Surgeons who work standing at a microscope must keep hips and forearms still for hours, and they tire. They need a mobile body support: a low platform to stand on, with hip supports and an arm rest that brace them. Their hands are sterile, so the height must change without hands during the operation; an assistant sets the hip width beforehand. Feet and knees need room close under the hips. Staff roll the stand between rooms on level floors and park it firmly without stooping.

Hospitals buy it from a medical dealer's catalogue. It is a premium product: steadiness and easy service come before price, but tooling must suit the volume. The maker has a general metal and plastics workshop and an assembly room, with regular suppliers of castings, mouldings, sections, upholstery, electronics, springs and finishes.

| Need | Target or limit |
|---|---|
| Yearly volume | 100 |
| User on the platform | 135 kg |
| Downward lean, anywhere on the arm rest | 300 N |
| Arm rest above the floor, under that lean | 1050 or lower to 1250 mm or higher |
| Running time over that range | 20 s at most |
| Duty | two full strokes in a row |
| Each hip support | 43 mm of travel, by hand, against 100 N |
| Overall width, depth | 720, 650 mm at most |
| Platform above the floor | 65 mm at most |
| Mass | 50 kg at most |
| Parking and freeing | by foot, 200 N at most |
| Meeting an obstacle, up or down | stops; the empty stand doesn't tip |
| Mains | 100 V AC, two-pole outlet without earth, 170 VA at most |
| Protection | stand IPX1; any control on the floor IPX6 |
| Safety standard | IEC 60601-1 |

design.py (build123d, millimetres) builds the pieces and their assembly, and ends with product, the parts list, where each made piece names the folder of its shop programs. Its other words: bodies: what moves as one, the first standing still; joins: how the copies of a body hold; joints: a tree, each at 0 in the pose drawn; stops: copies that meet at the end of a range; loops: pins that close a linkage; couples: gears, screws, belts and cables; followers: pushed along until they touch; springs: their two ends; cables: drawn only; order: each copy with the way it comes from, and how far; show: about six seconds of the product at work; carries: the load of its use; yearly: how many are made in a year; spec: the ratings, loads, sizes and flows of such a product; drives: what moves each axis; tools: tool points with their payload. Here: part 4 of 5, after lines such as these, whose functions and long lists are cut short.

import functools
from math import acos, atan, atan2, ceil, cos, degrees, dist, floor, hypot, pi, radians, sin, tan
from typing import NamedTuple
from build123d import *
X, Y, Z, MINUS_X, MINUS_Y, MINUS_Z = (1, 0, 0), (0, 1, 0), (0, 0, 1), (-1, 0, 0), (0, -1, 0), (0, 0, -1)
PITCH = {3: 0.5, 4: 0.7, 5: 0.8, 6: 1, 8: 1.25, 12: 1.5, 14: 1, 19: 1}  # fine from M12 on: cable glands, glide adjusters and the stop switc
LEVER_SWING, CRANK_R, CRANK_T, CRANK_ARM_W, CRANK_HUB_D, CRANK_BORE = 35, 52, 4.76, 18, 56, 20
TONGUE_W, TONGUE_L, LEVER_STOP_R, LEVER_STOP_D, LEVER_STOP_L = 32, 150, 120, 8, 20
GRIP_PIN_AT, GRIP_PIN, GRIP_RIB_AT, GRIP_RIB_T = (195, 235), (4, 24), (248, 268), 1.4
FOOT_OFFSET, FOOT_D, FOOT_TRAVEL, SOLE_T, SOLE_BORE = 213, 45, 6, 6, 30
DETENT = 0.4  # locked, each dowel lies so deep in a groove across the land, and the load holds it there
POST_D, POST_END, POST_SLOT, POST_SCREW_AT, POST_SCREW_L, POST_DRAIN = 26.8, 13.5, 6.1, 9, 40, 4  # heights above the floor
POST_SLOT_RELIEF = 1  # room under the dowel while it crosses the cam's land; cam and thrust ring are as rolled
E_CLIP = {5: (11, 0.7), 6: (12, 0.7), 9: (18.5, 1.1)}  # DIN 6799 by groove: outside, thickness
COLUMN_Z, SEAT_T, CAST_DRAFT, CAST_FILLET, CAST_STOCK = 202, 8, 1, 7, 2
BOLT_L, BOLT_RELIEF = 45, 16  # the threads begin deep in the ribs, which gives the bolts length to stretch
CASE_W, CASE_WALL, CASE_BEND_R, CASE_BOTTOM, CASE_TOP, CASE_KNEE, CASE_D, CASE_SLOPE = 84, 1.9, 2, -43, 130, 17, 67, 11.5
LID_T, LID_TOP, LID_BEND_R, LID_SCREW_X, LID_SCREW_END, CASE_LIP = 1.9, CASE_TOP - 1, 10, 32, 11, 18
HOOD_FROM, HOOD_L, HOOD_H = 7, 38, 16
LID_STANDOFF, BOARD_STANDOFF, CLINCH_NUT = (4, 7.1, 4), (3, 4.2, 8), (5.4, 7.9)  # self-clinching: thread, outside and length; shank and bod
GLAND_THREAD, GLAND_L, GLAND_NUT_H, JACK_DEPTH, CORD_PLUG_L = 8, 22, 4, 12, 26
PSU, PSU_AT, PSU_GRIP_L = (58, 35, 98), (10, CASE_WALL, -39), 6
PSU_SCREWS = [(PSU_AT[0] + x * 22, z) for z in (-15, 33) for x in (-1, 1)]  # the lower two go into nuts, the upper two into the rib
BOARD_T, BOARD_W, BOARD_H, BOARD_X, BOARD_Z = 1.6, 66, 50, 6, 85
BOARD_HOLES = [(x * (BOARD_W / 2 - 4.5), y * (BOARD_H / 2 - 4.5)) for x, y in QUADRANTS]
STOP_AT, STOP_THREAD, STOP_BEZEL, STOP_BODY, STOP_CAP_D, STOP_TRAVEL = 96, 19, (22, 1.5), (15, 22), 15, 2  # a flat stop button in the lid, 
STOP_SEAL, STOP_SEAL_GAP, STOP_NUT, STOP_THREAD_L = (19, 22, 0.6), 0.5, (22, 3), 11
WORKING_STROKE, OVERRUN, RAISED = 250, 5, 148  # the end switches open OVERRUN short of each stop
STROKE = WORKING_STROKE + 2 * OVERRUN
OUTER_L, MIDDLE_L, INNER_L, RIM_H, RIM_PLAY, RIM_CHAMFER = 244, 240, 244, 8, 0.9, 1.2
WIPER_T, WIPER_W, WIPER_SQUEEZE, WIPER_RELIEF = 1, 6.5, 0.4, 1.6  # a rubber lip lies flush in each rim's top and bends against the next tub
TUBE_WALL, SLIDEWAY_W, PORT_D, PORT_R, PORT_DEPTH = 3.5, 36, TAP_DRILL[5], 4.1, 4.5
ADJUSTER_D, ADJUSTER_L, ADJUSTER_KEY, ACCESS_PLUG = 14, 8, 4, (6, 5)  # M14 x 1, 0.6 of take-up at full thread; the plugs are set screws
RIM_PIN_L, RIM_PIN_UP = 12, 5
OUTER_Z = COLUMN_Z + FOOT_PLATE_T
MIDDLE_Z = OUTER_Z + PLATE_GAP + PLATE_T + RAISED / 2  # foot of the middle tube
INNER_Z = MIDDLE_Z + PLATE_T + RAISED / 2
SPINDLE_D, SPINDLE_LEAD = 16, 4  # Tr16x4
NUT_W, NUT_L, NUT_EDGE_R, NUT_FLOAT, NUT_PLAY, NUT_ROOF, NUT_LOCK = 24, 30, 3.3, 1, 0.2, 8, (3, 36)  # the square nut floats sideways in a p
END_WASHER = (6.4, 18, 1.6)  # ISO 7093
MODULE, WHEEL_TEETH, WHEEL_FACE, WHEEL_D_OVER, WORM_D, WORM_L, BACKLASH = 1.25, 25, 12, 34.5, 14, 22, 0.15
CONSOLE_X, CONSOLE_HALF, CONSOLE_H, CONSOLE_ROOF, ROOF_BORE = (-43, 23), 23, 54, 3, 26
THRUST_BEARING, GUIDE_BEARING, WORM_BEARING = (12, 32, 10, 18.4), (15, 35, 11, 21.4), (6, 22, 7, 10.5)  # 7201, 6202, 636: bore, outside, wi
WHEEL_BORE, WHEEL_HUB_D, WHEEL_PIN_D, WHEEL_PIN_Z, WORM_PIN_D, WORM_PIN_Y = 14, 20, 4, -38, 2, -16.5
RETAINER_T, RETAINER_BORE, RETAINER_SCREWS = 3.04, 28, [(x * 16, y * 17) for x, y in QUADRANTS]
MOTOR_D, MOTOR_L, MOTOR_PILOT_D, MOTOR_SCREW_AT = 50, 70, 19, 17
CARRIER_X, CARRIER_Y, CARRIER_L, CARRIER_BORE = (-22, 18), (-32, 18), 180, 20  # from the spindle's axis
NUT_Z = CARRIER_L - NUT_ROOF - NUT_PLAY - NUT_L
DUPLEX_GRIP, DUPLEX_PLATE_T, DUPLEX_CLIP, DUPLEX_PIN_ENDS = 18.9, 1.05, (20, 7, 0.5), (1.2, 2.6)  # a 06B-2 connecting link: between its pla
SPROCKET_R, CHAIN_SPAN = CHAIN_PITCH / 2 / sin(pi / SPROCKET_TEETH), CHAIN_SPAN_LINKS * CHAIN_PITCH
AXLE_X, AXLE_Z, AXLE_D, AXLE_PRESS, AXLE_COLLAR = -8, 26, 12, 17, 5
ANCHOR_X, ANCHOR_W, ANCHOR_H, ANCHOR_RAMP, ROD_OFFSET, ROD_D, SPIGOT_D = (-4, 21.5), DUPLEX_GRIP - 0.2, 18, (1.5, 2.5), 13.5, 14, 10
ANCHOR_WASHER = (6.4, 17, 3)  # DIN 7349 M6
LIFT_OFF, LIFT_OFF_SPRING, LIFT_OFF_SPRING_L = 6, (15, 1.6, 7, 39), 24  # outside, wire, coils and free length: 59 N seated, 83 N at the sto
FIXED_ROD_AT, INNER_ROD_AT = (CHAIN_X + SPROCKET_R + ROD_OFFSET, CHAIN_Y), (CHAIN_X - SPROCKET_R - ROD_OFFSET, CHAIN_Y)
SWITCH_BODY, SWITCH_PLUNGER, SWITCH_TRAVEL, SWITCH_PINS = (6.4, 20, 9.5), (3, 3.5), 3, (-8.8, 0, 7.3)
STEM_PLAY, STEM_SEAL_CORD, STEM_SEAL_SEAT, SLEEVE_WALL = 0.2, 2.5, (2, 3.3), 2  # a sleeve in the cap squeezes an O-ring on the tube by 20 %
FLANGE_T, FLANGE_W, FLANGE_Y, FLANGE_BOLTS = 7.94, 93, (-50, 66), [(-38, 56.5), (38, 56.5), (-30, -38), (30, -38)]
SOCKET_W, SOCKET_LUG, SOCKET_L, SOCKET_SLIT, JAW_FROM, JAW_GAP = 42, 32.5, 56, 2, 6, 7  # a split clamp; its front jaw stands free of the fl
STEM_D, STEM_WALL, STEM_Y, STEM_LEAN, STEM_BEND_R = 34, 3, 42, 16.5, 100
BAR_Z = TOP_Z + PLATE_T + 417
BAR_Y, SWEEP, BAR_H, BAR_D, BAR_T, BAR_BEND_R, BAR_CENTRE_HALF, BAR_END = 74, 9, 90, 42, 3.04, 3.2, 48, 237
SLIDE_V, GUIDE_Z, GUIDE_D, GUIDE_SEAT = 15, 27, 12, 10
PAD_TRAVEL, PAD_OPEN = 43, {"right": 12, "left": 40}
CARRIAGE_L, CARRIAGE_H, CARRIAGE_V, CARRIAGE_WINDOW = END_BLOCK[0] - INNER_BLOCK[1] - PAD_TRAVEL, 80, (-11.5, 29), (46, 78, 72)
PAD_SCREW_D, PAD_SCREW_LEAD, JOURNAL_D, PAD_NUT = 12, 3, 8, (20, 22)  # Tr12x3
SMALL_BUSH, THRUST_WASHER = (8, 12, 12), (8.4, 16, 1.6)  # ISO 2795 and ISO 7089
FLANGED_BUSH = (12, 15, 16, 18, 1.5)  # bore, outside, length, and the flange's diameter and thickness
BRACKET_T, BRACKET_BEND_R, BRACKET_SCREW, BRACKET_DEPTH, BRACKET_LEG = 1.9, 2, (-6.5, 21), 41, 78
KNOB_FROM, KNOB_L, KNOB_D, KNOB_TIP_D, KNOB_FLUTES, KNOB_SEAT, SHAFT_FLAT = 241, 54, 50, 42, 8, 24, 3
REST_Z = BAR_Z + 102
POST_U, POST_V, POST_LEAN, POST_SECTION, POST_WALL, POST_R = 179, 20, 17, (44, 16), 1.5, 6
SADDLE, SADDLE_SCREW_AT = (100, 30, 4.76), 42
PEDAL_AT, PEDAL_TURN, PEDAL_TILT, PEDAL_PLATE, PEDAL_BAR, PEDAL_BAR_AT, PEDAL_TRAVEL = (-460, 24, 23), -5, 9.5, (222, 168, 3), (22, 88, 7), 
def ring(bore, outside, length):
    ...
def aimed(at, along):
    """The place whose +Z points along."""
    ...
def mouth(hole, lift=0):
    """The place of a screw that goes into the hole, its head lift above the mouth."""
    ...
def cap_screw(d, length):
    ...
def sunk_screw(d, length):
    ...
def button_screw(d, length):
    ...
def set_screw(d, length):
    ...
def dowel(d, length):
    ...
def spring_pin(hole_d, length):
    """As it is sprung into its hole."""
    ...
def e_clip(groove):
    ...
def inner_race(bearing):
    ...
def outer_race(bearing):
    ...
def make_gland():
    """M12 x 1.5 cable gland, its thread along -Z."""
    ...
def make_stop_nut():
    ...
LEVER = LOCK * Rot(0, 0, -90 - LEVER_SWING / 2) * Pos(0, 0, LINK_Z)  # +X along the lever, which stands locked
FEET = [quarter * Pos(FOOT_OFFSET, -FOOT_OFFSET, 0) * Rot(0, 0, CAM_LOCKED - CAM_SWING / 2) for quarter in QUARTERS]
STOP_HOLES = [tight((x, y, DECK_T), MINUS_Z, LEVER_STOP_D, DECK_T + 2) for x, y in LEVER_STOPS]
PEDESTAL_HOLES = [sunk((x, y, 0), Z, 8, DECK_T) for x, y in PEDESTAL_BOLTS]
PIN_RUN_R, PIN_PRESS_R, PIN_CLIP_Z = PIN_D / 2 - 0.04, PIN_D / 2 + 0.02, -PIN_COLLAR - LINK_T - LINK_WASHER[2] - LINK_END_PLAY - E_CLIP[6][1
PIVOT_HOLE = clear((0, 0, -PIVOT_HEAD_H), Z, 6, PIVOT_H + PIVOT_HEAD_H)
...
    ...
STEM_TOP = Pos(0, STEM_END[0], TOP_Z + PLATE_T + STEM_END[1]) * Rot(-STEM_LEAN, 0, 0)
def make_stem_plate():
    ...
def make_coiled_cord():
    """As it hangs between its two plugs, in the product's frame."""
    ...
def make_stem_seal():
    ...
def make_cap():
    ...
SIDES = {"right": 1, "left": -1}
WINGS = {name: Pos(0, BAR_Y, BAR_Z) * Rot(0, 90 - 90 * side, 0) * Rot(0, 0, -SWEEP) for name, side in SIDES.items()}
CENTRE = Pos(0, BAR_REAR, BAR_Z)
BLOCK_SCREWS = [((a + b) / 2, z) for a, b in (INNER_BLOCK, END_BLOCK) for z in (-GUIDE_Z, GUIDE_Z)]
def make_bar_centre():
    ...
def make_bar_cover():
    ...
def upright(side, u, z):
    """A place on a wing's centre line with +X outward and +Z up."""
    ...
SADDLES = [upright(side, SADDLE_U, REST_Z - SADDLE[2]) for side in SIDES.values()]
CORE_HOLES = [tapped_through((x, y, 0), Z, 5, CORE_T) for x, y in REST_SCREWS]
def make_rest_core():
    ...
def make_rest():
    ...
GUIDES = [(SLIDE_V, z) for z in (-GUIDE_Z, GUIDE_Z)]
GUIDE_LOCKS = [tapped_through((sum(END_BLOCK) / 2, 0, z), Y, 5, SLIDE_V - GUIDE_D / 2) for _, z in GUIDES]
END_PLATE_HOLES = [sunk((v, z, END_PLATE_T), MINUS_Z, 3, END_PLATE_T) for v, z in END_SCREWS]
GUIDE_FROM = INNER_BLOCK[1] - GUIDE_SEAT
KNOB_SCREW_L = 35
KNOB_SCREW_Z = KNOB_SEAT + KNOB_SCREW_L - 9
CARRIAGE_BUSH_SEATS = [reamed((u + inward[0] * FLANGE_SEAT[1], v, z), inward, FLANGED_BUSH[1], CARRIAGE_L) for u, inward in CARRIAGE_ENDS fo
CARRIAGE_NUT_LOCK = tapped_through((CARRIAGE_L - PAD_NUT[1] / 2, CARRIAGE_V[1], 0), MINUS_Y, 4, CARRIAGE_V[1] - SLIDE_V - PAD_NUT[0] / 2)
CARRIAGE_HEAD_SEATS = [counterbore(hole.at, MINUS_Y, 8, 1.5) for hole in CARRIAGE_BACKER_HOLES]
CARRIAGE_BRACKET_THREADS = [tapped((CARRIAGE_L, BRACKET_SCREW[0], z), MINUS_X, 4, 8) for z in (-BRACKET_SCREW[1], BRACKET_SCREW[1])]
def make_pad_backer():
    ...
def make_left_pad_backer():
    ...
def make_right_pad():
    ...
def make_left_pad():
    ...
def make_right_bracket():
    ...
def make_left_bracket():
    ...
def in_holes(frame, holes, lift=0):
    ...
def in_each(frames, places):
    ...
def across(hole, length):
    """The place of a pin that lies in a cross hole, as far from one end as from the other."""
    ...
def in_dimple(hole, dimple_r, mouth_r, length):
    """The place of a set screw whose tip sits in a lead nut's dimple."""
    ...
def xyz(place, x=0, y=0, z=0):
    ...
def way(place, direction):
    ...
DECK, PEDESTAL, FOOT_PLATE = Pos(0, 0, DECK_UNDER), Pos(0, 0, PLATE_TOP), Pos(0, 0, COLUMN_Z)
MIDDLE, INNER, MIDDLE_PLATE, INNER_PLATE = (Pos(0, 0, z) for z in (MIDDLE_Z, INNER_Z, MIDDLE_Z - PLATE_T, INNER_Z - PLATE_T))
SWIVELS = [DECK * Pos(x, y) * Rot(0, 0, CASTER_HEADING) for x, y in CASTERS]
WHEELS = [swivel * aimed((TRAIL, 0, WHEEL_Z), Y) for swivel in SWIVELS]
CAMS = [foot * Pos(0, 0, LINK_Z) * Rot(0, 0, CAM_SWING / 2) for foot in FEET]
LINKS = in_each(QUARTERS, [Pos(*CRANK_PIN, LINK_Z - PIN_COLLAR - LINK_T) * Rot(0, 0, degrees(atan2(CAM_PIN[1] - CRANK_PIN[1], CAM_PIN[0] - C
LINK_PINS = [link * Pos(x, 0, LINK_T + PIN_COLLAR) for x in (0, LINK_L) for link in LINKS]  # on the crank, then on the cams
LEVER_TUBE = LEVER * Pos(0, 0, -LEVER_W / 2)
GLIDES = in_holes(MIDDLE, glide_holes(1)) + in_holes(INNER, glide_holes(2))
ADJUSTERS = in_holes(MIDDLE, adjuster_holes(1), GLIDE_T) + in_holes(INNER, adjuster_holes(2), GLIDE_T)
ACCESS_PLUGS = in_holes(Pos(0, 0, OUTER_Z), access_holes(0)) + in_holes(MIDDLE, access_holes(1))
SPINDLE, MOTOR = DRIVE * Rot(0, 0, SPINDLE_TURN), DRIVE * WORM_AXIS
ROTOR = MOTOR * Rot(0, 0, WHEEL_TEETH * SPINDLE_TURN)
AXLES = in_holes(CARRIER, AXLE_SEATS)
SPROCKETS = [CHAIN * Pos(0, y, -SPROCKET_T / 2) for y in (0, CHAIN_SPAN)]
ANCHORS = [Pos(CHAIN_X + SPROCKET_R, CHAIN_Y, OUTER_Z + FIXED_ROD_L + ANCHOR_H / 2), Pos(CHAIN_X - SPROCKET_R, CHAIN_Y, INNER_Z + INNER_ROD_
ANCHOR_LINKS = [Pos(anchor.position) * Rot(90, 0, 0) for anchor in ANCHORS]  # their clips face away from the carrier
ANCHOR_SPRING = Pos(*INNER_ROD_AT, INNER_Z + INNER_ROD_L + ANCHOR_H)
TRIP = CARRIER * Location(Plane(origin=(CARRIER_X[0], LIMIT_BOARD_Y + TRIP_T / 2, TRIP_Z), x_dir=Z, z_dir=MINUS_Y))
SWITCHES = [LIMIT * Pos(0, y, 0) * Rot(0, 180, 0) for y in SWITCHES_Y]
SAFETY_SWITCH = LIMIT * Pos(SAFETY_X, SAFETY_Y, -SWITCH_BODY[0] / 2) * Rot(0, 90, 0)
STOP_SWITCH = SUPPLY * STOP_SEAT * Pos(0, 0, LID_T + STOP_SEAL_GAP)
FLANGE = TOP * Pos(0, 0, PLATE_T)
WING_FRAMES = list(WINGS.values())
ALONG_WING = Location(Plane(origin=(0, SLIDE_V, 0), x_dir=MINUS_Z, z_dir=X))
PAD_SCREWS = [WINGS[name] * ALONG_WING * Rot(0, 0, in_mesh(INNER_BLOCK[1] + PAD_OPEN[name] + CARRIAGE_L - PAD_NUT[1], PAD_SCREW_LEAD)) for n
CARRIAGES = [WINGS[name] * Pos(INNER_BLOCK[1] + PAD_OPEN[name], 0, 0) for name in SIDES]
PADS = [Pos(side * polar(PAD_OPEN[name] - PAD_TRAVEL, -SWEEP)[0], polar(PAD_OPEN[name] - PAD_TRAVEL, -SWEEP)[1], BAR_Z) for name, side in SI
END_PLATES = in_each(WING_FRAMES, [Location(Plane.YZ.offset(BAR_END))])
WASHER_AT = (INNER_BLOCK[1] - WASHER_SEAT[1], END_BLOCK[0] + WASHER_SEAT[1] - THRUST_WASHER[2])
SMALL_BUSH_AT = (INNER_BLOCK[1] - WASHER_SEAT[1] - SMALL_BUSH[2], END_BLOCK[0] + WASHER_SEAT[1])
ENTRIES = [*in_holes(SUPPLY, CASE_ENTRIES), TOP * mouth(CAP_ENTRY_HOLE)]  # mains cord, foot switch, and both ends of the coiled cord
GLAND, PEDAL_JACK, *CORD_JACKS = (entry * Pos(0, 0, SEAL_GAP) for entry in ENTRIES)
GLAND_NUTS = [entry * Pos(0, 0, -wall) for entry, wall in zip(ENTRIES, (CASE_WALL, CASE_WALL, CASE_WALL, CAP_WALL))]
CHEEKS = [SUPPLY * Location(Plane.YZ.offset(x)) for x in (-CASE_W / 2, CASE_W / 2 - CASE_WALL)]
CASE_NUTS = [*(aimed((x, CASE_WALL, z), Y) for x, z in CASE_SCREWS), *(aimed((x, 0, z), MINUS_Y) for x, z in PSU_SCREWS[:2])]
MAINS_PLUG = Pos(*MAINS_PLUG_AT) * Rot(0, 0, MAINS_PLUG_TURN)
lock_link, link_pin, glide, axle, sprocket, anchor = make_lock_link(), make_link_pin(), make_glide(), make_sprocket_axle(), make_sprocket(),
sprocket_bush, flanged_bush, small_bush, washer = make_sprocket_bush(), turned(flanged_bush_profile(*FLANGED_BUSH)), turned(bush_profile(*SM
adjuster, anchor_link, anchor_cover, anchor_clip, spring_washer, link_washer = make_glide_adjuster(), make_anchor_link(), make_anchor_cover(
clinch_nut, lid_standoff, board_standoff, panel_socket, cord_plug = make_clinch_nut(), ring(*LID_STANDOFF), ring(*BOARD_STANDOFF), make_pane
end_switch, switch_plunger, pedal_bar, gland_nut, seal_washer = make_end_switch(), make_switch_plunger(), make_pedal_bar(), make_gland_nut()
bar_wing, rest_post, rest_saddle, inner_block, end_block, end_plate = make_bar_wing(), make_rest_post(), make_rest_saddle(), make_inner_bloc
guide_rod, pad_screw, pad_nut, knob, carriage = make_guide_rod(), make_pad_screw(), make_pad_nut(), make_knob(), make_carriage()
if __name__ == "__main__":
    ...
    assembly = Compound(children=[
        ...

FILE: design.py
        LEVER * mouth(PIVOT_HOLE) * cap_screw(6, 25),  # Pivot screw-1
        LEVER_TUBE * make_lever_tube(),  # Lever tube-1
        LEVER_TUBE * make_lever_grip(),  # Lever grip-1
        *[LEVER_TUBE * aimed((x, 0, 0), Y) * spring_pin(*GRIP_PIN) for x in GRIP_PIN_AT],  # Grip pin
        LEVER_TUBE * mouth(SKID_HOLE) * make_lever_skid(),  # Lever skid-1
        *[place * dowel(LEVER_STOP_D, LEVER_STOP_L) for place in in_holes(DECK, STOP_HOLES, -LEVER_STOP_L)],  # Lever stop
        *[place * lock_link for place in LINKS],  # Lock link
        *[place * link_pin for place in LINK_PINS],  # Link pin
        *[place * Pos(0, 0, PIN_CLIP_Z + E_CLIP[6][1]) * link_washer for place in LINK_PINS],  # Link washer
        *[place * Pos(0, 0, PIN_CLIP_Z) * e_clip(6) for place in LINK_PINS],  # Link clip
        PEDESTAL * make_pedestal(),  # Pedestal-1
        *[place * sunk_screw(8, BOLT_L) for place in in_holes(DECK, PEDESTAL_HOLES)],  # Pedestal bolt
        SUPPLY * make_supply_case(),  # Supply case-1
        CHEEKS[0] * make_left_cheek(),  # Left cheek-1
        CHEEKS[1] * make_right_cheek(),  # Right cheek-1
        SUPPLY * Pos(0, HOOD_FROM, CASE_TOP) * make_case_hood(),  # Case hood-1
        *[SUPPLY * place * clinch_nut for place in CASE_NUTS],  # Case nut
        *[SUPPLY * seat * Pos(0, 0, -LID_STANDOFF[2]) * lid_standoff for seat in LID_SEATS],  # Lid standoff
        *[SUPPLY * aimed((x, 0, z), Y) * board_standoff for x, z in BOARD_SEATS],  # Board standoff
        SUPPLY * make_lid_gasket(),  # Lid gasket-1
        SUPPLY * make_supply_lid(),  # Supply lid-1
        STOP_SWITCH * make_stop_switch(),  # Stop switch-1
        STOP_SWITCH * make_stop_button(),  # Stop button-1
        STOP_SWITCH * Pos(0, 0, -STOP_SEAL_GAP) * ring(*STOP_SEAL),  # Stop seal-1
        SUPPLY * STOP_SEAT * make_stop_nut(),  # Stop nut-1
        *[place * sunk_screw(4, 30) for place in in_holes(PEDESTAL, CASE_HOLES)],  # Case screw
        *[SUPPLY * seat * Pos(0, 0, LID_T) * button_screw(4, 8) for seat in LID_SEATS],  # Lid screw
        SUPPLY * make_power_supply(),  # Power supply-1
        *[SUPPLY * aimed((x, PSU_AT[1] + PSU[1], z), Y) * cap_screw(4, 45) for x, z in PSU_SCREWS],  # Supply screw
        SUPPLY * BOARD * make_control_board(),  # Control board-1
        *[SUPPLY * BOARD * Pos(x, y, BOARD_T) * cap_screw(3, 8) for x, y in BOARD_HOLES],  # Board screw
        *[place * seal_washer for place in ENTRIES],  # Seal washer
        GLAND * make_gland(),  # Cable gland-1
        PEDAL_JACK * panel_socket,  # Pedal socket-1
        PEDAL_JACK * make_pedal_plug(),  # Pedal plug-1
        *[place * panel_socket for place in CORD_JACKS],  # Cord socket
        *[place * cord_plug for place in CORD_JACKS],  # Cord plug
        *[place * gland_nut for place in GLAND_NUTS],  # Gland nut
        MAINS_PLUG * make_mains_plug(),  # Mains plug-1
        Location() * make_coiled_cord(),  # Coiled cord-1
        PEDAL * make_pedal_base(),  # Foot switch base-1
        PEDAL_TREAD * make_pedal_plate(),  # Foot switch plate-1
        *[PEDAL_TREAD * Pos(*at) * pedal_bar for at in PEDAL_BARS],  # Foot switch bar
        FOOT_PLATE * make_foot_plate(),  # Foot plate-1
        Pos(0, 0, OUTER_Z) * make_outer_tube(),  # Outer tube-1
        Pos(0, 0, OUTER_Z + OUTER_L) * make_outer_rim(),  # Outer rim-1
        Pos(0, 0, OUTER_Z + OUTER_L + RIM_H - WIPER_T) * make_outer_wiper(),  # Outer wiper-1
        *[Pos(x, y, COLUMN_Z - SEAT_T) * Rot(180, 0, 0) * cap_screw(5, 30) for x, y in PORTS[0]],  # Column screw
        Pos(*FIXED_ROD_AT, OUTER_Z) * make_fixed_rod(),  # Fixed rod-1
        FOOT_PLATE * mouth(FIXED_ROD_HOLE) * sunk_screw(6, 16),  # Fixed rod screw-1
        INNER_PLATE * mouth(INNER_ROD_HOLE) * sunk_screw(6, 16),  # Inner rod screw-1
        *[place * anchor for place in ANCHORS],  # Chain anchor
        *[place * anchor_link for place in ANCHOR_LINKS],  # Anchor link
        *[place * Pos(0, 0, DUPLEX_GRIP / 2) * anchor_cover for place in ANCHOR_LINKS],  # Anchor cover
        *[place * Pos(0, 0, DUPLEX_CLIP_Z) * anchor_clip for place in ANCHOR_LINKS],  # Anchor clip
        ANCHORS[0] * Pos(ROD_OFFSET, 0, ANCHOR_H / 2) * ring(*ANCHOR_WASHER),  # Anchor washer-1
        ANCHORS[0] * Pos(ROD_OFFSET, 0, ANCHOR_H / 2 + ANCHOR_WASHER[2]) * cap_screw(6, 12),  # Fixed anchor screw-1
        ANCHOR_SPRING * make_anchor_spring(),  # Anchor spring-1
        ANCHOR_SPRING * Pos(0, 0, LIFT_OFF) * make_spring_cap(),  # Spring cap-1
        ANCHOR_SPRING * Pos(0, 0, LIFT_OFF + SPRING_CAP_L) * cap_screw(6, 30),  # Inner anchor screw-1
        MIDDLE_PLATE * make_middle_plate(),  # Middle plate-1
        MIDDLE * make_middle_tube(),  # Middle tube-1
        MIDDLE * Pos(0, 0, MIDDLE_L) * make_middle_rim(),  # Middle rim-1
        MIDDLE * Pos(0, 0, MIDDLE_L + RIM_H - WIPER_T) * make_middle_wiper(),  # Middle wiper-1
        *[Pos(x, y, z + RIM_PIN_UP - RIM_PIN_L / 2) * spring_pin(PORT_D, RIM_PIN_L) for stage, z in enumerate((OUTER_Z + OUTER_L, MIDDLE_Z + MIDDLE_L)) for x, y in PORTS[stage][:4]],  # Rim pin
        *[place * cap_screw(5, 20) for place in in_holes(MIDDLE_PLATE, MIDDLE_TUBE_SCREWS)],  # Middle tube screw
        *[place * glide for place in GLIDES],  # Glide
        *[place * adjuster for place in ADJUSTERS],  # Glide adjuster
        *[place * set_screw(*ACCESS_PLUG) for place in ACCESS_PLUGS],  # Access plug
        CARRIER * make_carrier(),  # Carrier-1
        *[place * sunk_screw(5, 16) for place in in_holes(MIDDLE_PLATE, CARRIER_PLATE_HOLES)],  # Carrier screw
        CARRIER * Pos(0, 0, NUT_Z) * make_spindle_nut(),  # Spindle nut-1
        CARRIER * mouth(NUT_LOCK_HOLE, (CARRIER_X[0] - CARRIER_X[1]) / 2) * spring_pin(*NUT_LOCK),  # Spindle nut lock-1
        *[place * axle for place in AXLES],  # Sprocket axle
        *[place * Pos(0, 0, AXLE_COLLAR) * sprocket_bush for place in AXLES],  # Sprocket bush
        *[place * sprocket for place in SPROCKETS],  # Sprocket
        *[place * Pos(0, 0, AXLE_CLIP_Z) * e_clip(9) for place in AXLES],  # Axle clip
        CHAIN * make_chain(),  # Chain-1
        TRIP * make_trip_strip(),  # Trip strip-1
        *[place * sunk_screw(3, 10) for place in in_holes(TRIP, TRIP_HOLES)],  # Trip screw
        INNER_PLATE * make_inner_plate(),  # Inner plate-1
        Pos(*INNER_ROD_AT, INNER_Z) * make_inner_rod(),  # Inner rod-1
        INNER * make_inner_tube(),  # Inner tube-1
        TOP * make_top_plate(),  # Top plate-1
        TOP * make_window_collar(),  # Window collar-1
        *[place * sunk_screw(5, 20) for place in in_holes(INNER_PLATE, INNER_TUBE_SCREWS) + in_holes(TOP, TOP_TUBE_SCREWS)],  # Inner tube screw
        DRIVE * make_console(),  # Console-1
        *[place * sunk_screw(5, 16) for place in in_holes(TOP, TOP_CONSOLE_SCREWS)],  # Console screw
        DRIVE * Pos(0, 0, THRUST_Z) * outer_race(THRUST_BEARING),  # Thrust bearing outer-1
        DRIVE * Pos(0, 0, THRUST_Z) * inner_race(THRUST_BEARING),  # Thrust bearing inner-1
        DRIVE * Pos(0, 0, -CONSOLE_H) * outer_race(GUIDE_BEARING),  # Guide bearing outer-1
        DRIVE * Pos(0, 0, -CONSOLE_H) * inner_race(GUIDE_BEARING),  # Guide bearing inner-1
        DRIVE * Pos(0, 0, -CONSOLE_H - RETAINER_T) * make_bearing_retainer(),  # Bearing retainer-1
        *[place * cap_screw(4, 10) for place in in_holes(DRIVE, CONSOLE_UNDER_HOLES, RETAINER_T)],  # Retainer screw
        SPINDLE * make_spindle(),  # Spindle-1
        SPINDLE * make_worm_wheel(),  # Worm wheel-1
        SPINDLE * across(WHEEL_HOLES[0], WHEEL_HUB_D) * dowel(WHEEL_PIN_D, WHEEL_HUB_D),  # Wheel pin-1
        DRIVE * mouth(SPINDLE_END_THREAD) * ring(*END_WASHER),  # Spindle washer-1
        DRIVE * mouth(SPINDLE_END_THREAD, END_WASHER[2]) * cap_screw(6, 12),  # Spindle screw-1
        MOTOR * make_motor_stator(),  # Motor stator-1
        ROTOR * make_motor_rotor(),  # Motor rotor-1
        MOTOR * Pos(0, 0, CONSOLE_HALF) * make_worm_cover(),  # Worm cover-1
        *[place * cap_screw(4, 55) for place in in_holes(DRIVE, MOTOR_HOLES, RETAINER_T)],  # Motor screw
        ROTOR * make_worm(),  # Worm-1
        ROTOR * aimed((0, 0, WORM_PIN_Y), X) * spring_pin(WORM_PIN_D, 10),  # Worm pin-1
        MOTOR * Pos(0, 0, WORM_END) * outer_race(WORM_BEARING),  # Worm bearing outer-1
        MOTOR * Pos(0, 0, WORM_END) * inner_race(WORM_BEARING),  # Worm bearing inner-1
        ROTOR * Pos(0, 0, CONSOLE_HALF) * e_clip(5),  # Worm clip-1
        LIMIT * make_limit_board(),  # Limit board-1
        *[place * cap_screw(3, 8) for place in in_holes(DRIVE, LIMIT_BOARD_THREADS, BOARD_T)],  # Limit board screw
        *[place * end_switch for place in SWITCHES],  # End switch
        *[place * switch_plunger for place in SWITCHES],  # Switch plunger
        SAFETY_SWITCH * end_switch,  # Safety switch-1
        SAFETY_SWITCH * switch_plunger,  # Safety plunger-1
        FLANGE * make_flange(),  # Flange-1
        STEM * make_socket(),  # Socket-1
        *[FLANGE * Pos(x, y, FLANGE_T) * cap_screw(6, 14) for x, y in FLANGE_BOLTS],  # Flange bolt
        TOP * make_cap(),  # Cap-1
        STEM * Pos(0, 0, SOCKET_L + 0.7 + STEM_SEAL_CORD / 2) * make_stem_seal(),  # Stem seal-1
        STEM * mouth(STEM_THREAD) * cap_screw(6, 8),  # Stem screw-1
        *[place * cap_screw(8, 40) for place in in_holes(STEM, CLAMP_HOLES)],  # Clamp screw
        STEM * make_stem(),  # Stem-1
        STEM_TOP * make_stem_plate(),  # Stem plate-1
        CENTRE * make_bar_centre(),  # Bar centre-1
        CENTRE * Rot(90, 0, 0) * make_bar_cover(),  # Bar cover-1
        *[place * bar_wing for place in WING_FRAMES],  # Bar wing
        *[upright(side, POST_U, BAR_Z + BAR_H / 2) * Rot(0, POST_LEAN, 0) * rest_post for side in SIDES.values()],  # Rest post
        *[place * rest_saddle for place in SADDLES],  # Rest saddle
        Pos(0, 0, REST_Z) * make_rest_core(),  # Rest core-1
        Pos(0, 0, REST_Z) * make_rest(),  # Arm rest-1
        *[place * button_screw(5, 12) for place in in_holes(Pos(0, 0, REST_Z), CORE_HOLES, SADDLE[2])],  # Rest screw
        *[place * inner_block for place in WING_FRAMES],  # Inner block
        *[place * end_block for place in WING_FRAMES],  # End block
        *[place * button_screw(5, 12) for place in in_each(WING_FRAMES, [aimed((u, BAR_D, z), Y) for u, z in BLOCK_SCREWS])],  # Block screw
        *[place * guide_rod for place in in_each(WING_FRAMES, [aimed((GUIDE_FROM, v, z), X) for v, z in GUIDES])],  # Guide rod
        *[place * set_screw(5, 8) for place in in_each(WING_FRAMES, [mouth(hole, 8 + GUIDE_D / 2 - 0.02 - SLIDE_V) for hole in GUIDE_LOCKS])],  # Guide lock
        *[place * small_bush for place in in_each(PAD_SCREWS, [Pos(0, 0, u) for u in SMALL_BUSH_AT])],  # Screw bush
        *[place * washer for place in in_each(PAD_SCREWS, [Pos(0, 0, u) for u in WASHER_AT])],  # Thrust washer
        *[place * end_plate for place in END_PLATES],  # End plate
        *[place * sunk_screw(3, 8) for place in in_each(END_PLATES, list(map(mouth, END_PLATE_HOLES)))],  # End plate screw
        *[place * pad_screw for place in PAD_SCREWS],  # Pad screw
        *[place * Pos(0, 0, KNOB_FROM) * knob for place in PAD_SCREWS],  # Knob
        *[place * Pos(0, 0, KNOB_FROM + KNOB_SCREW_Z) * cap_screw(4, KNOB_SCREW_L) for place in PAD_SCREWS],  # Knob screw
        *[place * carriage for place in CARRIAGES],  # Carriage
        *[place * flanged_bush for place in in_each(CARRIAGES, [aimed(seat.at, seat.along) * Pos(0, 0, -FLANGED_BUSH[4]) for seat in CARRIAGE_BUSH_SEATS])],  # Carriage bush
        *[place * ALONG_WING * Pos(0, 0, CARRIAGE_L - PAD_NUT[1]) * pad_nut for place in CARRIAGES],  # Pad nut
        *[place * in_dimple(CARRIAGE_NUT_LOCK, PAD_NUT[0] / 2, CARRIAGE_V[1] - SLIDE_V, 5) * set_screw(4, 5) for place in CARRIAGES],  # Pad nut lock
        PADS[0] * make_pad_backer(),  # Pad backer-1
        PADS[1] * make_left_pad_backer(),  # Left pad backer-1
        *[place * cap_screw(4, 45) for place in in_each(CARRIAGES, [mouth(seat, -seat.depth) for seat in CARRIAGE_HEAD_SEATS])],  # Backer screw
        PADS[0] * make_right_pad(),  # Right pad-1
        PADS[1] * make_left_pad(),  # Left pad-1
        CARRIAGES[0] * make_right_bracket(),  # Right bracket-1
        CARRIAGES[1] * make_left_bracket(),  # Left bracket-1
        *[place * mouth(hole, BRACKET_T) * button_screw(4, 8) for place, hole in zip(CARRIAGES, CARRIAGE_BRACKET_THREADS[::-1])],  # Bracket screw
    ])


# ==== The product
def copies(name, *numbers):
    """Name-1 to Name-n for one number, else from the first number to the second."""
    first, last = (1, *numbers)[-2:]
    return [f"{name}-{k}" for k in range(first, last + 1)]


def share(name, each, k):
    """The copies of the k-th foot or side, counted from 1."""
    return copies(name, each * (k - 1) + 1, each * k)


def ones(*names, k=1):
    return [f"{name}-{k}" for name in names]


def thread(male, d, pitch, start, end):
    return {"male": male, "d": d, "pitch": pitch, "from": list(start), "to": list(end)}


def made(name, material, finish, **more):
    return name, {"folder": name.lower().replace(" ", "_"), "material": material, "finish": finish, **more}


def bought(name, what, finish=None, **more):
    return name, {"bought": what, **({"finish": finish} if finish else {}), **more}


def put(what, direction=None, travel=0, **more):
    return {"put": [what] if isinstance(what, str) else what, **({"from": list(direction), "travel": travel} if direction else {}), **more}


def hinge(name, on, moves, place, axis=Z, **more):
    return {"name": name, "type": "hinge", "on": on, "moves": moves, "at": xyz(place), "axis": way(place, axis), **more}


def knob_turn(side, opening):
    return (PAD_OPEN[side] - opening) * 360 / PAD_SCREW_LEAD


def slide(name, on, moves, place, axis, low, high, **more):
    return {**hinge(name, on, moves, place, axis, **more), "type": "slide", "range": [low, high]}


STEEL, FREE_STEEL, STAINLESS, FREE_STAINLESS, ALUMINIUM, EXTRUSION, BRONZE = "mild steel S235", "free-cutting steel 11SMnPb30", "stainless steel 304", "stainless steel 303", "aluminium 6061-T6", "aluminium 6063-T6", "phosphor bronze"
STRONG_STEEL, ALLOY_STEEL = "structural steel S355", "alloy steel 42CrMo4"
BACKERS = ("Pad backer", "Left pad backer")
BLUE, WHITE, PALE, SILVER, ZINC = "#1c4a9c plastic", "#e4e4e8 paint", "#d4d5d8 plastic", "anodised aluminium", "zinc steel"
CASTER, FOOT_SWITCH = "low swivel caster, 26 mm nylon wheel, 80 kg, M6", "two-bar foot switch, momentary, a make and a break contact under each bar, screened four-core cord, 24 V 1 A, IPX6"
MOTOR_NAME, END_SWITCH = "DC motor 24 V 110 W 3000 rpm 0.35 N m, 50 x 70, 60 s duty, shaft 6 x 48.5 with end float, cross hole and clip groove", "microswitch 10 A 30 V DC, normally closed, overtravel plunger: opens at 0.8, travel 3"
ANGULAR_BEARING = "angular contact ball bearing 7201, 12 x 32 x 10"
ROLLER_CHAIN = "roller chain ISO 606 06B-1, 40 links, closed by two 06B-2 connecting links with cover plates and spring clips"
SAFETY_NAME = "microswitch 10 A 30 V DC, normally closed, right-angle pins, overtravel plunger: opens at 0.8, travel 3"
STOP_NAME = "stop button 19 mm, flat red head, latching, normally closed, screw terminals, 24 V DC 10 A, IP67"
WORM_BALL_BEARING, END_SCREW = "deep groove ball bearing 636-2Z, 6 x 22 x 7", "socket cap screw M6 x 12 with a captive washer 18 x 1.6"

GLAND_THREADS = [thread(True, 12, PITCH[12], (0, 0, 0), (0, 0, -GLAND_THREAD))]
# Set screws, the caster stud, the pedestal's bolts and the screws of foot posts, pivot, spindle, knobs, rods and chain anchors go in with threadlocker; no join says so
SCREWS = {
    "ISO10642": {"Caster screw": "M6x16", "Pedestal bolt": f"M8x{BOLT_L}", "Fixed rod screw": "M6x16", "Inner rod screw": "M6x16", "Carrier screw": "M5x16", "Trip screw": "M3x10",
                 "Inner tube screw": "M5x20", "Console screw": "M5x16", "End plate screw": "M3x8", "Case screw": "M4x30"},
    "ISO4762": {"Post screw": f"M5x{POST_SCREW_L}", "Pivot screw": "M6x25", "Board screw": "M3x8", "Column screw": "M5x30", "Fixed anchor screw": "M6x12", "Inner anchor screw": "M6x30", "Middle tube screw": "M5x20", "Retainer screw": "M4x10",
                "Motor screw": "M4x55", "Limit board screw": "M3x8", "Flange bolt": "M6x14", "Knob screw": "M4x35", "Backer screw": "M4x45", "Supply screw": "M4x45", "Stem screw": "M6x8", "Clamp screw": "M8x40"},
    "ISO7380": {"Lid screw": "M4x8", "Rest screw": "M5x12", "Block screw": "M5x12", "Bracket screw": "M4x8"},
    "ISO4026": {"Guide lock": "M5x8", "Pad nut lock": "M4x5", "Caster stud": "M6x16", "Access plug": "M{}x{}".format(*ACCESS_PLUG)},
    "ISO7089": {"Spring washer": "M4", "Link washer": "M8"},
    "ISO2338": {"Lever stop": "8x20", "Wheel pin": "4x20"},
    "DIN6799": {"Link clip": "6", "Axle clip": "9", "Worm clip": "5"},
}
ADJUSTER_THREADS = {stage: [thread(False, ADJUSTER_D, PITCH[ADJUSTER_D], xyz(mouth(hole)), xyz(mouth(hole), z=-wall)) for hole in adjuster_holes(stage)] for stage, wall in ((1, SLIDEWAY_T), (2, TUBE_WALL))}
PIECES = dict([
    made("Deck plate", STRONG_STEEL, "#b4b3b5 paint"), made("Tread", STAINLESS, "stainless steel"),
    made("Foot post", FREE_STAINLESS, "stainless steel"), made("Thrust ring", "acetal (POM)", "black plastic"), made("Foot cam", "stainless steel 420", "stainless steel"),
    made("Foot cup", ALUMINIUM, "black anodised aluminium"), made("Sole", "rubber NBR", "black rubber"), made("Foot spring", "stainless spring steel 301", "stainless steel"),
    made("Lock crank", STRONG_STEEL, ZINC), made("Pivot bush", BRONZE, "bronze"), made("Pivot", FREE_STEEL, ZINC), made("Lever tube", STEEL, ZINC), made("Lever grip", "ABS", BLUE),
    made("Lock link", STEEL, ZINC), made("Link pin", FREE_STAINLESS, "stainless steel"),
    made("Pedestal", "aluminium A356", "#9aa3b5 paint"), made("Lid gasket", "foam", "#a3aab8 plastic"),
    *(made(name, "steel DC01", "#a3aab8 paint") for name in ("Supply case", "Left cheek", "Right cheek", "Case hood", "Supply lid")),
    made("Control board", "FR4", "green"), made("Limit board", "FR4", "green"),
    made("Foot plate", STEEL, "#c9cbd0 paint"), made("Middle plate", STRONG_STEEL, ZINC), made("Inner plate", STRONG_STEEL, ZINC), made("Top plate", STRONG_STEEL, ZINC),
    made("Outer tube", EXTRUSION, SILVER), made("Middle tube", EXTRUSION, SILVER, threads=ADJUSTER_THREADS[1]), made("Inner tube", EXTRUSION, SILVER, threads=ADJUSTER_THREADS[2]),
    made("Outer rim", "ABS", PALE), made("Middle rim", "ABS", PALE), made("Outer wiper", "rubber NBR", PALE), made("Middle wiper", "rubber NBR", PALE), made("Window collar", "resin", "black plastic"),
    made("Glide", "acetal (POM)", "white plastic"), made("Glide adjuster", "acetal (POM)", "white plastic", threads=[thread(True, ADJUSTER_D, PITCH[ADJUSTER_D], (0, 0, 0), (0, 0, -ADJUSTER_L))]),
    made("Fixed rod", FREE_STEEL, ZINC), made("Inner rod", FREE_STAINLESS, "stainless steel"), made("Chain anchor", STEEL, "blackened steel"),
    made("Spring cap", FREE_STEEL, ZINC), made("Anchor spring", "spring steel", "steel"),
    made("Carrier", ALUMINIUM, "aluminium"), made("Sprocket axle", ALLOY_STEEL, "blackened steel"), made("Sprocket", "steel C45", "blackened steel"), made("Trip strip", "acetal (POM)", "white plastic"),
    made("Sprocket bush", BRONZE, "bronze"), made("Spindle nut", BRONZE, "bronze"), made("Spindle", "steel C45", "blackened steel"),
    made("Console", ALUMINIUM, "aluminium"), made("Bearing retainer", STEEL, ZINC), made("Worm cover", STEEL, ZINC),
    made("Flange", STEEL, ZINC), made("Socket", STEEL, ZINC), made("Cap", "ABS", BLUE),
    *(made(name, STEEL, WHITE) for name in ("Stem", "Stem plate", "Bar cover", "Rest post", "Rest saddle", "Right bracket", "Left bracket")),
    made("Bar centre", STRONG_STEEL, WHITE), made("Bar wing", STRONG_STEEL, WHITE),
    made("Rest core", ALUMINIUM, "aluminium"), made("Arm rest", "foam", BLUE), *(made(name, "aluminium 5052-H32", WHITE) for name in BACKERS),
    made("Right pad", "foam", "#e9e9ec plastic"), made("Left pad", "foam", "#e9e9ec plastic"),
    made("Inner block", ALUMINIUM, "aluminium"), made("End block", ALUMINIUM, "aluminium"), made("Carriage", ALUMINIUM, "aluminium"), made("End plate", STAINLESS, "stainless steel"),
    made("Guide rod", FREE_STAINLESS, "stainless steel"), made("Knob", "PA6-GF30", BLUE), made("Pad screw", FREE_STAINLESS, "stainless steel"), made("Pad nut", BRONZE, "bronze"),
    *(bought(name, f"{standard} {size}", "stainless steel") for standard, sizes in SCREWS.items() for name, size in sizes.items()),
    bought("Case nut", "CLINCH M4"), bought("Lid standoff", "STANDOFF M4x4"), bought("Board standoff", "STANDOFF M3x8"), bought("Thrust washer", "ISO7089 M8"), bought("Cable gland", "GLAND M12", PALE),
    bought("Gland nut", "lock nut M12 x 1.5, 15 across flats", PALE, material="PA6", grams=1, threads=[thread(False, 12, PITCH[12], (0, 0, 0), (0, 0, -GLAND_NUT_H))]),
    bought("Seal washer", "rubber sealing washer NBR, 12 x 17 x 1.2", "black rubber", material="rubber"),
    bought("Stem seal", f"ORING {STEM_D}x{STEM_SEAL_CORD}", "black rubber", material="rubber EPDM"),
    bought("Stop switch", STOP_NAME, "stainless steel", material="stainless steel", grams=18, threads=[thread(True, STOP_THREAD, PITCH[STOP_THREAD], (0, 0, 0), (0, 0, -STOP_THREAD_L))]),
    bought("Stop button", STOP_NAME, "red plastic", material="PA6", grams=1), bought("Stop seal", "rubber sealing washer NBR, {} x {} x {}".format(*STOP_SEAL), "black rubber", material="rubber"),
    bought("Stop nut", "lock nut M19 x 1, 22 across flats", "chrome", material="brass", grams=3, threads=[thread(False, STOP_THREAD, PITCH[STOP_THREAD], (0, 0, 0), (0, 0, -STOP_NUT[1]))]),
    bought("Spindle nut lock", "slotted spring pin ISO 8752 3 x 36", "stainless steel", material="steel", grams=1.2),
    bought("Anchor washer", "thick washer DIN 7349 M6, {} x {} x {}".format(*ANCHOR_WASHER), "stainless steel", material="steel", grams=4.6),
    bought("Rim pin", "slotted spring pin ISO 8752 4 x 12", "stainless steel", material="steel", grams=0.7),
    bought("Worm pin", "slotted spring pin ISO 8752 2 x 10", "stainless steel", material="steel", grams=0.15),
    bought("Grip pin", "slotted spring pin ISO 8752 4 x 24", "stainless steel", material="steel", grams=1.4),
    bought("Foot dowel", "hardened stainless dowel pin ISO 8734 C1 6 x 45", "stainless steel", material="stainless steel", grams=10),
    bought("Lever skid", "push-in nylon glide 16 x 5, barbed stem for a 6 hole in a 2 wall", "black plastic", material="PA6", grams=2.5),
    bought("Spindle washer", END_SCREW, ZINC, material="steel"), bought("Spindle screw", END_SCREW, ZINC, material="steel", threads=[thread(True, 6, PITCH[6], (0, 0, 0), (0, 0, -12))]),
    bought("Worm", "ground worm, module 1.25, one start, right hand, 14 pitch diameter, 6 bore, case-hardened 58 HRC", "steel", material="steel"),
    bought("Worm wheel", "throated worm wheel, module 1.25, 25 teeth, right hand, 14 bore, CuSn12, 8 N m", "bronze", material="bronze"),
    bought("Guide bearing outer", "BEARING 6202"), bought("Guide bearing inner", "BEARING 6202"),
    bought("Worm bearing outer", WORM_BALL_BEARING, "steel", material="steel", grams=10), bought("Worm bearing inner", WORM_BALL_BEARING, "steel", material="steel", grams=3),
    bought("Thrust bearing outer", ANGULAR_BEARING, "steel", material="steel", grams=26), bought("Thrust bearing inner", ANGULAR_BEARING, "steel", material="steel", grams=11),
    bought("Screw bush", "sintered bronze bush ISO 2795 {} x {} x {}".format(*SMALL_BUSH), "bronze", material="bronze"),
    bought("Carriage bush", "sintered bronze flanged bush {} x {} x {}, flange {} x {}".format(*FLANGED_BUSH), "bronze", material="bronze"),
    bought("Chain", ROLLER_CHAIN, "blackened steel", material="steel", grams=155),
    *(bought(f"Anchor {name}", ROLLER_CHAIN, "steel", material="steel", grams=grams) for name, grams in (("link", 4), ("cover", 1), ("clip", 0.3))),
    bought("Caster housing", CASTER, PALE, material="steel", grams=90, threads=[thread(False, 6, PITCH[6], (0, 0, 0), (0, 0, -10.5))]),
    bought("Caster fork", CASTER, ZINC, material="steel", grams=60), bought("Caster wheel", CASTER, "dark grey plastic", material="PA6", grams=8),
    bought("Motor stator", MOTOR_NAME, ZINC, material="steel", grams=400, threads=[thread(False, 4, PITCH[4], (0, y, -CONSOLE_HALF), (0, y, -CONSOLE_HALF - 6.5)) for y in (-MOTOR_SCREW_AT, MOTOR_SCREW_AT)]),
    bought("Motor rotor", MOTOR_NAME, "steel", material="steel", grams=230),
    bought("End switch", END_SWITCH, "black plastic", material="PBT-GF30", grams=2), bought("Switch plunger", END_SWITCH, "red plastic", material="acetal (POM)", grams=0.1),
    bought("Safety switch", SAFETY_NAME, "black plastic", material="PBT-GF30", grams=2), bought("Safety plunger", SAFETY_NAME, "red plastic", material="acetal (POM)", grams=0.1),
    bought("Power supply", "encapsulated medical switch-mode power supply IEC 60601-1, class II, 2 x MOPP, 100 V AC to 24 V DC 150 W, 200 W for 10 s, with a fuse in each line, thermal cut-out, covered terminals and cord grip",
           "black plastic", material="PC", grams=380),
    bought("Cord socket", "two-pole panel socket M12, keyed unlike the foot switch's, IP67, 63 V 12 A", "chrome", material="brass", grams=12, threads=GLAND_THREADS),
    bought("Cord plug", "two-pole plug M12 with a polyamide coupling ring, keyed, IP67, 63 V 12 A, moulded on the coiled cord", PALE, material="PA6", grams=9),
    bought("Pedal socket", "five-pole panel socket M12, keyed, IP67, 30 V 4 A", "chrome", material="brass", grams=12, threads=GLAND_THREADS),
    bought("Pedal plug", "five-pole cable plug, keyed, IP67, 30 V 4 A", "black plastic", material="PA6", grams=15),
    bought("Mains plug", "mains plug JIS C 8303 two-pole 125 V 7 A, moulded on its cord", PALE, material="PVC", grams=25),
    bought("Coiled cord", "coiled cord 2 x 1 mm2, PUR, with a plug at each end", PALE, material="TPU", grams=70, flexible=True),
    bought("Foot switch base", FOOT_SWITCH, "black plastic", material="ABS", grams=420), bought("Foot switch plate", FOOT_SWITCH, PALE, material="aluminium", grams=270),
    bought("Foot switch bar", FOOT_SWITCH, "black plastic", material="ABS", grams=20),
])

FOUR, FIVE, BOTH = range(1, 5), range(1, 6), list(enumerate(SIDES, 1))
WELDED_HEAD = [("Stem plate-1", "Stem-1"), ("Bar centre-1", "Stem-1"), ("Bar centre-1", "Stem plate-1"), ("Bar cover-1", "Bar centre-1"),
               *(pair for k, _ in BOTH for pair in ((f"Bar wing-{k}", "Bar centre-1"), ones("Rest post", "Bar wing", k=k), ones("Rest saddle", "Rest post", k=k)))]
BODIES = {
    "frame": ["Deck plate-1"],
    "lever": [*ones("Lock crank", "Pivot bush", "Lever tube", "Lever grip", "Lever skid"), *copies("Grip pin", 2), *copies("Link pin", 4), *copies("Link washer", 4), *copies("Link clip", 4)],
    **{f"link {k}": [f"Lock link-{k}"] for k in FOUR},
    **{f"cam {k}": [*ones("Foot cam", "Thrust ring", k=k), *ones("Link pin", "Link washer", "Link clip", k=k + 4)] for k in FOUR},
    **{f"foot {k}": ones("Foot cup", "Sole", "Foot dowel", "Spring washer", k=k) for k in FOUR},
    **{f"fork {k}": [f"Caster fork-{k}"] for k in FIVE},
    **{f"wheel {k}": [f"Caster wheel-{k}"] for k in FIVE},
    "middle stage": [*ones("Middle plate", "Middle tube", "Middle rim", "Middle wiper", "Carrier", "Spindle nut", "Spindle nut lock", "Chain", "Trip strip"), *copies("Middle tube screw", 4), *copies("Rim pin", 5, 8),
                     *copies("Glide", 8), *copies("Glide adjuster", 8), *copies("Access plug", 9, 16), *copies("Carrier screw", 4), *copies("Sprocket axle", 2), *copies("Axle clip", 2), *copies("Trip screw", 2)],
    **{f"sprocket {k}": ones("Sprocket", "Sprocket bush", k=k) for k in (1, 2)},
    "inner stage": [*ones("Inner plate", "Inner rod", "Inner rod screw", "Inner anchor screw", "Inner tube", "Top plate", "Console", "Thrust bearing outer", "Guide bearing outer", "Worm bearing outer", "Bearing retainer", "Worm cover",
                          "Motor stator", "Limit board", "Flange", "Socket", "Cap", "Stem", "Stem screw", "Stem plate", "Bar centre", "Bar cover", "Rest core", "Arm rest"),
                    *ones("Spring cap", "Safety switch", "Window collar", "Stem seal"), "Cord socket-2", "Cord plug-2", "Seal washer-4", "Gland nut-4", *copies("Glide", 9, 16), *copies("Glide adjuster", 9, 16),
                    *copies("Inner tube screw", 8), *copies("Block screw", 8), *copies("End plate screw", 8),
                    *(copy for name in ("Console screw", "Retainer screw", "Flange bolt", "Rest screw", "Guide rod", "Guide lock", "Screw bush", "Thrust washer") for copy in copies(name, 4)),
                    *(copy for name in ("Motor screw", "Limit board screw", "Clamp screw", "End switch", "Bar wing", "Rest post", "Rest saddle", "Inner block", "End block", "End plate") for copy in copies(name, 2))],
    "anchor": ones("Chain anchor", "Anchor link", "Anchor cover", "Anchor clip", k=2),
    "safety plunger": ["Safety plunger-1"],
    "stop button": ["Stop button-1"],
    "spindle": ones("Spindle", "Worm wheel", "Wheel pin", "Thrust bearing inner", "Guide bearing inner", "Spindle washer", "Spindle screw"),
    "rotor": ones("Motor rotor", "Worm", "Worm pin", "Worm bearing inner", "Worm clip"),
    **{f"plunger {k}": [f"Switch plunger-{k}"] for k in (1, 2)},
    **{f"pedal bar {k}": [f"Foot switch bar-{k}"] for k in (1, 2)},
    **{f"{side} knob": ones("Pad screw", "Knob", "Knob screw", k=k) for k, side in BOTH},
    **{f"{side} pad": [*ones("Carriage", "Pad nut", "Pad nut lock", "Bracket screw", k=k), *ones(BACKERS[k - 1], f"{side.title()} pad", f"{side.title()} bracket"), *share("Carriage bush", 4, k), *share("Backer screw", 4, k)] for k, side in BOTH},
}
JOINS = [
    *([*pair, "weld"] for pair in (("Lever tube-1", "Lock crank-1"), ("Socket-1", "Flange-1"), *WELDED_HEAD, *((f"{name}-1", "Supply case-1") for name in ("Left cheek", "Right cheek", "Case hood")))),  # TIG fillets
    ["Tread-1", "Deck plate-1", "glue"], *([*ones("Sole", "Foot cup", k=k), "glue"] for k in FOUR),
    *([f"{stage} wiper-1", f"{stage} rim-1", "glue"] for stage in ("Outer", "Middle")), ["Window collar-1", "Top plate-1", "glue"],
    ["Foot switch plate-1", "Foot switch base-1", "glue"],  # the bought switch comes closed by its maker
    ["Arm rest-1", "Rest core-1", "overmould"], *([f"{side.title()} pad-1", f"{BACKERS[k - 1]}-1", "overmould"] for k, side in BOTH),
    ["Socket-1", "Stem-1", "clamp"],
    ["Lever skid-1", "Lever tube-1", "snap"],
    *([switch, "Limit board-1", "solder"] for switch in (*copies("End switch", 2), "Safety switch-1")),
    *([*pair, "press"] for pair in (
        ("Pivot bush-1", "Lock crank-1"), ("Wheel pin-1", "Spindle-1"), ("Worm pin-1", "Motor rotor-1"), ("Worm pin-1", "Worm-1"), ("Spindle nut lock-1", "Carrier-1"),
        ("Pedal plug-1", "Pedal socket-1"), *(ones("Cord plug", "Cord socket", k=k) for k in (1, 2)),  # locked by their coupling rings
        *((f"{name} bearing outer-1", "Console-1") for name in ("Thrust", "Guide", "Worm")), *((f"{name} bearing inner-1", "Spindle-1") for name in ("Thrust", "Guide")), ("Worm bearing inner-1", "Motor rotor-1"),
        *((pin, f"{stage} {piece}-1") for k, stage in enumerate(("Outer", "Middle"), 1) for pin in share("Rim pin", 4, k) for piece in ("tube", "rim")),
        *((pin, piece) for pin in copies("Grip pin", 2) for piece in ones("Lever tube", "Lever grip")),
        *((stop, "Deck plate-1") for stop in copies("Lever stop", 2)),
        *((copy, "Supply case-1") for name in ("Case nut", "Lid standoff", "Board standoff") for copy in copies(name, 4)),
        *(pair for k in FOUR for pair in ((f"Link pin-{k}", "Lock crank-1"), (f"Link pin-{k + 4}", f"Foot cam-{k}"), ones("Foot dowel", "Foot cup", k=k))),
        *((glide, "Middle tube-1") for glide in copies("Glide", 8)), *((glide, "Inner tube-1") for glide in copies("Glide", 9, 16)),  # the peg locates, and the next tube keeps it in
        *(pair for k in (1, 2) for pair in ((f"Sprocket axle-{k}", "Carrier-1"), ones("Sprocket bush", "Sprocket", k=k), (f"Screw bush-{2 * k - 1}", f"Inner block-{k}"), (f"Screw bush-{2 * k}", f"End block-{k}"))),
        *((bush, f"Carriage-{k}") for k in (1, 2) for bush in share("Carriage bush", 4, k)))),
]
LOW, HIGH = -RAISED, STROKE - RAISED
JOINTS = [
    slide("lift", "frame", "inner stage", TOP, Z, LOW, HIGH),  # from stop to stop; the end switches leave WORKING_STROKE of it
    slide("middle stage", "inner stage", "middle stage", MIDDLE, Z, -HIGH / 2, -LOW / 2),
    hinge("spindle", "inner stage", "spindle", DRIVE), hinge("motor", "inner stage", "rotor", MOTOR),
    *(hinge(f"sprocket {k}", "middle stage", f"sprocket {k}", place) for k, place in enumerate(SPROCKETS, 1)),
    *(slide(f"end switch {k}", "inner stage", f"plunger {k}", place, MINUS_Z, 0, SWITCH_TRAVEL) for k, place in enumerate(SWITCHES, 1)),
    slide("lift-off", "inner stage", "anchor", ANCHOR_SPRING, Z, 0, LIFT_OFF), slide("safety switch", "inner stage", "safety plunger", SAFETY_SWITCH, MINUS_Z, 0, SWITCH_TRAVEL),
    slide("stop button", "frame", "stop button", STOP_SWITCH, MINUS_Z, 0, STOP_TRAVEL),
    *(slide(f"{side} pad", "inner stage", f"{side} pad", WINGS[side], X, -PAD_OPEN[side], PAD_TRAVEL - PAD_OPEN[side]) for side in SIDES),
    *(hinge(f"{side} knob", "inner stage", f"{side} knob", place, range=[knob_turn(side, PAD_TRAVEL), knob_turn(side, 0)]) for side, place in zip(SIDES, PAD_SCREWS)),
    hinge("lock lever", "frame", "lever", LEVER, range=[0, LEVER_SWING]),
    *(hinge(f"link {k}", "lever", f"link {k}", place) for k, place in enumerate(LINKS, 1)),
    *(hinge(f"cam {k}", "frame", f"cam {k}", place) for k, place in enumerate(CAMS, 1)),
    *(slide(f"foot {k}", "frame", f"foot {k}", place, Z, -DETENT - POST_SLOT_RELIEF, FOOT_TRAVEL) for k, place in enumerate(FEET, 1)),
    *(hinge(f"swivel {k}", "frame", f"fork {k}", place) for k, place in enumerate(SWIVELS, 1)),
    *(hinge(f"wheel {k}", f"fork {k}", f"wheel {k}", place) for k, place in enumerate(WHEELS, 1)),
    *(slide(name, "frame", f"pedal bar {k}", PEDAL_TREAD * Pos(*at), MINUS_Z, 0, PEDAL_TRAVEL) for k, name, at in zip((1, 2), ("pedal down", "pedal up"), PEDAL_BARS)),
]
COUPLES = [
    {"follows": "middle stage", "drive": "lift", "ratio": -0.5, "between": ["Sprocket-2", "Chain anchor-2"], "belt": "Chain-1"},
    {"follows": "sprocket 2", "drive": "middle stage", "ratio": degrees(1 / SPROCKET_R), "between": ["Sprocket-2", "Chain anchor-2"], "belt": "Chain-1"},
    {"follows": "sprocket 1", "drive": "sprocket 2", "between": ["Sprocket-1", "Sprocket-2"], "belt": "Chain-1"},
    {"follows": "spindle", "drive": "middle stage", "ratio": -360 / SPINDLE_LEAD, "between": ["Spindle-1", "Spindle nut-1"]},
    {"follows": "motor", "drive": "spindle", "ratio": WHEEL_TEETH, "between": ["Worm-1", "Worm wheel-1"]},
    *({"follows": f"{side} pad", "drive": f"{side} knob", "ratio": -PAD_SCREW_LEAD / 360, "between": ones("Pad nut", "Pad screw", k=k)} for k, side in BOTH),
]
STOPS = [
    {"joint": "lift", "at": LOW, "between": ["Inner plate-1", "Middle plate-1"]}, {"joint": "lift", "at": HIGH, "between": ["Spindle washer-1", "Spindle nut-1"]},
    {"joint": "lift-off", "at": 0, "between": ["Chain anchor-2", "Inner rod-1"]}, {"joint": "lift-off", "at": LIFT_OFF, "between": ["Chain anchor-2", "Spring cap-1"]},
    *({"joint": "lock lever", "at": at, "between": ["Lock crank-1", f"Lever stop-{k}"]} for k, at in ((1, 0), (2, LEVER_SWING))),
    *({"joint": f"{side} pad", "at": end - PAD_OPEN[side], "between": ones("Carriage", block, k=k)} for k, side in BOTH for block, end in (("Inner block", 0), ("End block", PAD_TRAVEL))),
]


def foot_steps(k):
    foot = FEET[k - 1]
    return [{"group": f"foot {k}", "steps": [
        put(f"Foot cup-{k}"), put(f"Foot post-{k}", Z, 45), put(f"Foot spring-{k}", Z, 35), put(f"Spring washer-{k}", Z, 20), put(f"Foot dowel-{k}", way(foot, Y), 50),
        put(f"Sole-{k}", MINUS_Z, 10), put(f"Foot cam-{k}", Z, 20), put(f"Link pin-{k + 4}", MINUS_Z, 20), put(f"Thrust ring-{k}", Z, 10)]}, put(f"@foot {k}", MINUS_Z, 20)]


def slide_steps(k, side):
    out, inward, front, rear = (way(WINGS[side], direction) for direction in (X, MINUS_X, Y, MINUS_Y))
    bushes, (inner_bush, end_bush), (inner_washer, end_washer) = share("Carriage bush", 4, k), share("Screw bush", 2, k), share("Thrust washer", 2, k)
    return [
        {"group": f"{side} pad", "steps": [put(f"{BACKERS[k - 1]}-1"), put(f"{side.title()} pad-1", in_place="poured")]},
        {"group": f"{side} inner block", "steps": [put(f"Inner block-{k}"), put(inner_bush, out, 20), put(inner_washer, out, 10)]},
        {"group": f"{side} end block", "steps": [put(f"End block-{k}"), put(end_bush, inward, 20), put(end_washer, inward, 10)]},
        {"group": f"{side} slide", "steps": [
            put(f"Carriage-{k}"), put(bushes[:2], inward, 20), put(bushes[2:], out, 20), put(f"Pad nut-{k}", out, 30), put(f"Pad nut lock-{k}", front, 15),
            put(f"@{side} pad", rear, 60), put(share("Backer screw", 4, k), front, 50), put(f"{side.title()} bracket-1", front, 100), put(f"Bracket screw-{k}", out, 15),
            put(f"Pad screw-{k}", out, 160, lead=PAD_SCREW_LEAD, at=xyz(PAD_SCREWS[k - 1])), put(share("Guide rod", 2, k), out, 200), put(f"@{side} inner block", inward, 25), put(f"@{side} end block", out, 60), put(share("Guide lock", 2, k), rear, 15)]},
        put(f"@{side} slide", rear, 60), put(share("Block screw", 4, k), front, 20), put(f"End plate-{k}", out, 40), put(share("End plate screw", 4, k), out, 15), put(f"Knob-{k}", out, 30), put(f"Knob screw-{k}", out, 45)]


def supply_way(direction):
    return way(SUPPLY, direction)


def entry_steps(k, fitting):
    """A gland or socket goes in with its washer, and its nut from behind."""
    out, inward = way(ENTRIES[k - 1], Z), way(ENTRIES[k - 1], MINUS_Z)
    return [{"group": f"entry {k}", "steps": [put(fitting), put(f"Seal washer-{k}", inward, 14)]}, put(f"@entry {k}", out, 15), put(f"Gland nut-{k}", inward, 10)]


def glide_steps(k):
    """The adjusters go in below their height, and are turned out once the next tube is on."""
    return [put(f"{name}-{n}", way(places[n - 1], Z), 10) for name, places in (("Glide", GLIDES), ("Glide adjuster", ADJUSTERS)) for n in range(8 * k - 7, 8 * k + 1)]


def plug_steps(k):
    return [put(f"Access plug-{n}", way(ACCESS_PLUGS[n - 1], Z), 8) for n in range(8 * k - 7, 8 * k + 1)]


def anchor_steps(k):
    return [put(f"Chain anchor-{k}", way(ANCHORS[k - 1], X), 15), put(f"Anchor link-{k}", Y, 25), put(f"Anchor cover-{k}", MINUS_Y, 5), put(f"Anchor clip-{k}", path=[[0, 0, 18], [0, -5, 0]])]


ORDER = [
    put("Deck plate-1"), put(copies("Lever stop", 2), Z, 25), put("Caster stud-1", Z, 20),
    *(put(ones("Caster housing", "Caster fork", "Caster wheel", k=k), MINUS_Z, 20) for k in FIVE), put(copies("Caster screw", 4), Z, 20),
    *(step for k in FOUR for step in foot_steps(k)), put(copies("Post screw", 8), MINUS_Z, 50),
    {"group": "lever", "steps": [put("Lock crank-1"), put("Lever tube-1", MINUS_Z, 10), put("Pivot bush-1", Z, 15), put(copies("Link pin", 4), MINUS_Z, 10), put("Lever grip-1", way(LEVER, X), 80), put(copies("Grip pin", 2), way(LEVER, Y), 30),
                                 put("Lever skid-1", MINUS_Z, 12)]},
    put("@lever", MINUS_Z, 50), put("Pivot-1", MINUS_Z, 20), put("Pivot screw-1", MINUS_Z, 30), put(copies("Lock link", 4), MINUS_Z, 15), put(copies("Link washer", 8), MINUS_Z, 10),
    *(put(f"Link clip-{k}", path=[way(pin, (-12, 0, 0)), [0, 0, -30]]) for k, pin in enumerate(LINK_PINS, 1)),
    put("Tread-1", Z, 10),
    {"group": "spindle", "steps": [put("Spindle-1"), put(ones("Guide bearing outer", "Guide bearing inner"), Z, 60), put("Worm wheel-1", Z, 50), put("Wheel pin-1", way(SPINDLE, Y), 30)]},
    {"group": "motor", "steps": [put(ones("Motor stator", "Motor rotor")), put("Worm-1", Y, 50), put("Worm pin-1", way(ROTOR, X), 20)]},
    {"group": "limit board", "steps": [put("Limit board-1"), *(put(ones("End switch", "Switch plunger", k=k), X, 10) for k in (1, 2)), put(ones("Safety switch", "Safety plunger"), X, 10)]},
    *({"group": f"sprocket {k}", "steps": [put(f"Sprocket-{k}"), put(f"Sprocket bush-{k}", Y, 15)]} for k in (1, 2)),
    {"group": "chain", "steps": [put("@sprocket 1"), put("@sprocket 2", Z, 10), put("Chain-1", in_place="wound"), *anchor_steps(1), *anchor_steps(2)]},
    {"group": "inner plate", "steps": [put("Inner plate-1"), put("Inner rod-1", Z, 10), put("Inner rod screw-1", MINUS_Z, 20)]},
    *({"group": f"{stage.lower()} rim", "steps": [put(f"{stage} rim-1"), put(f"{stage} wiper-1", Z, 5)]} for stage in ("Outer", "Middle")),
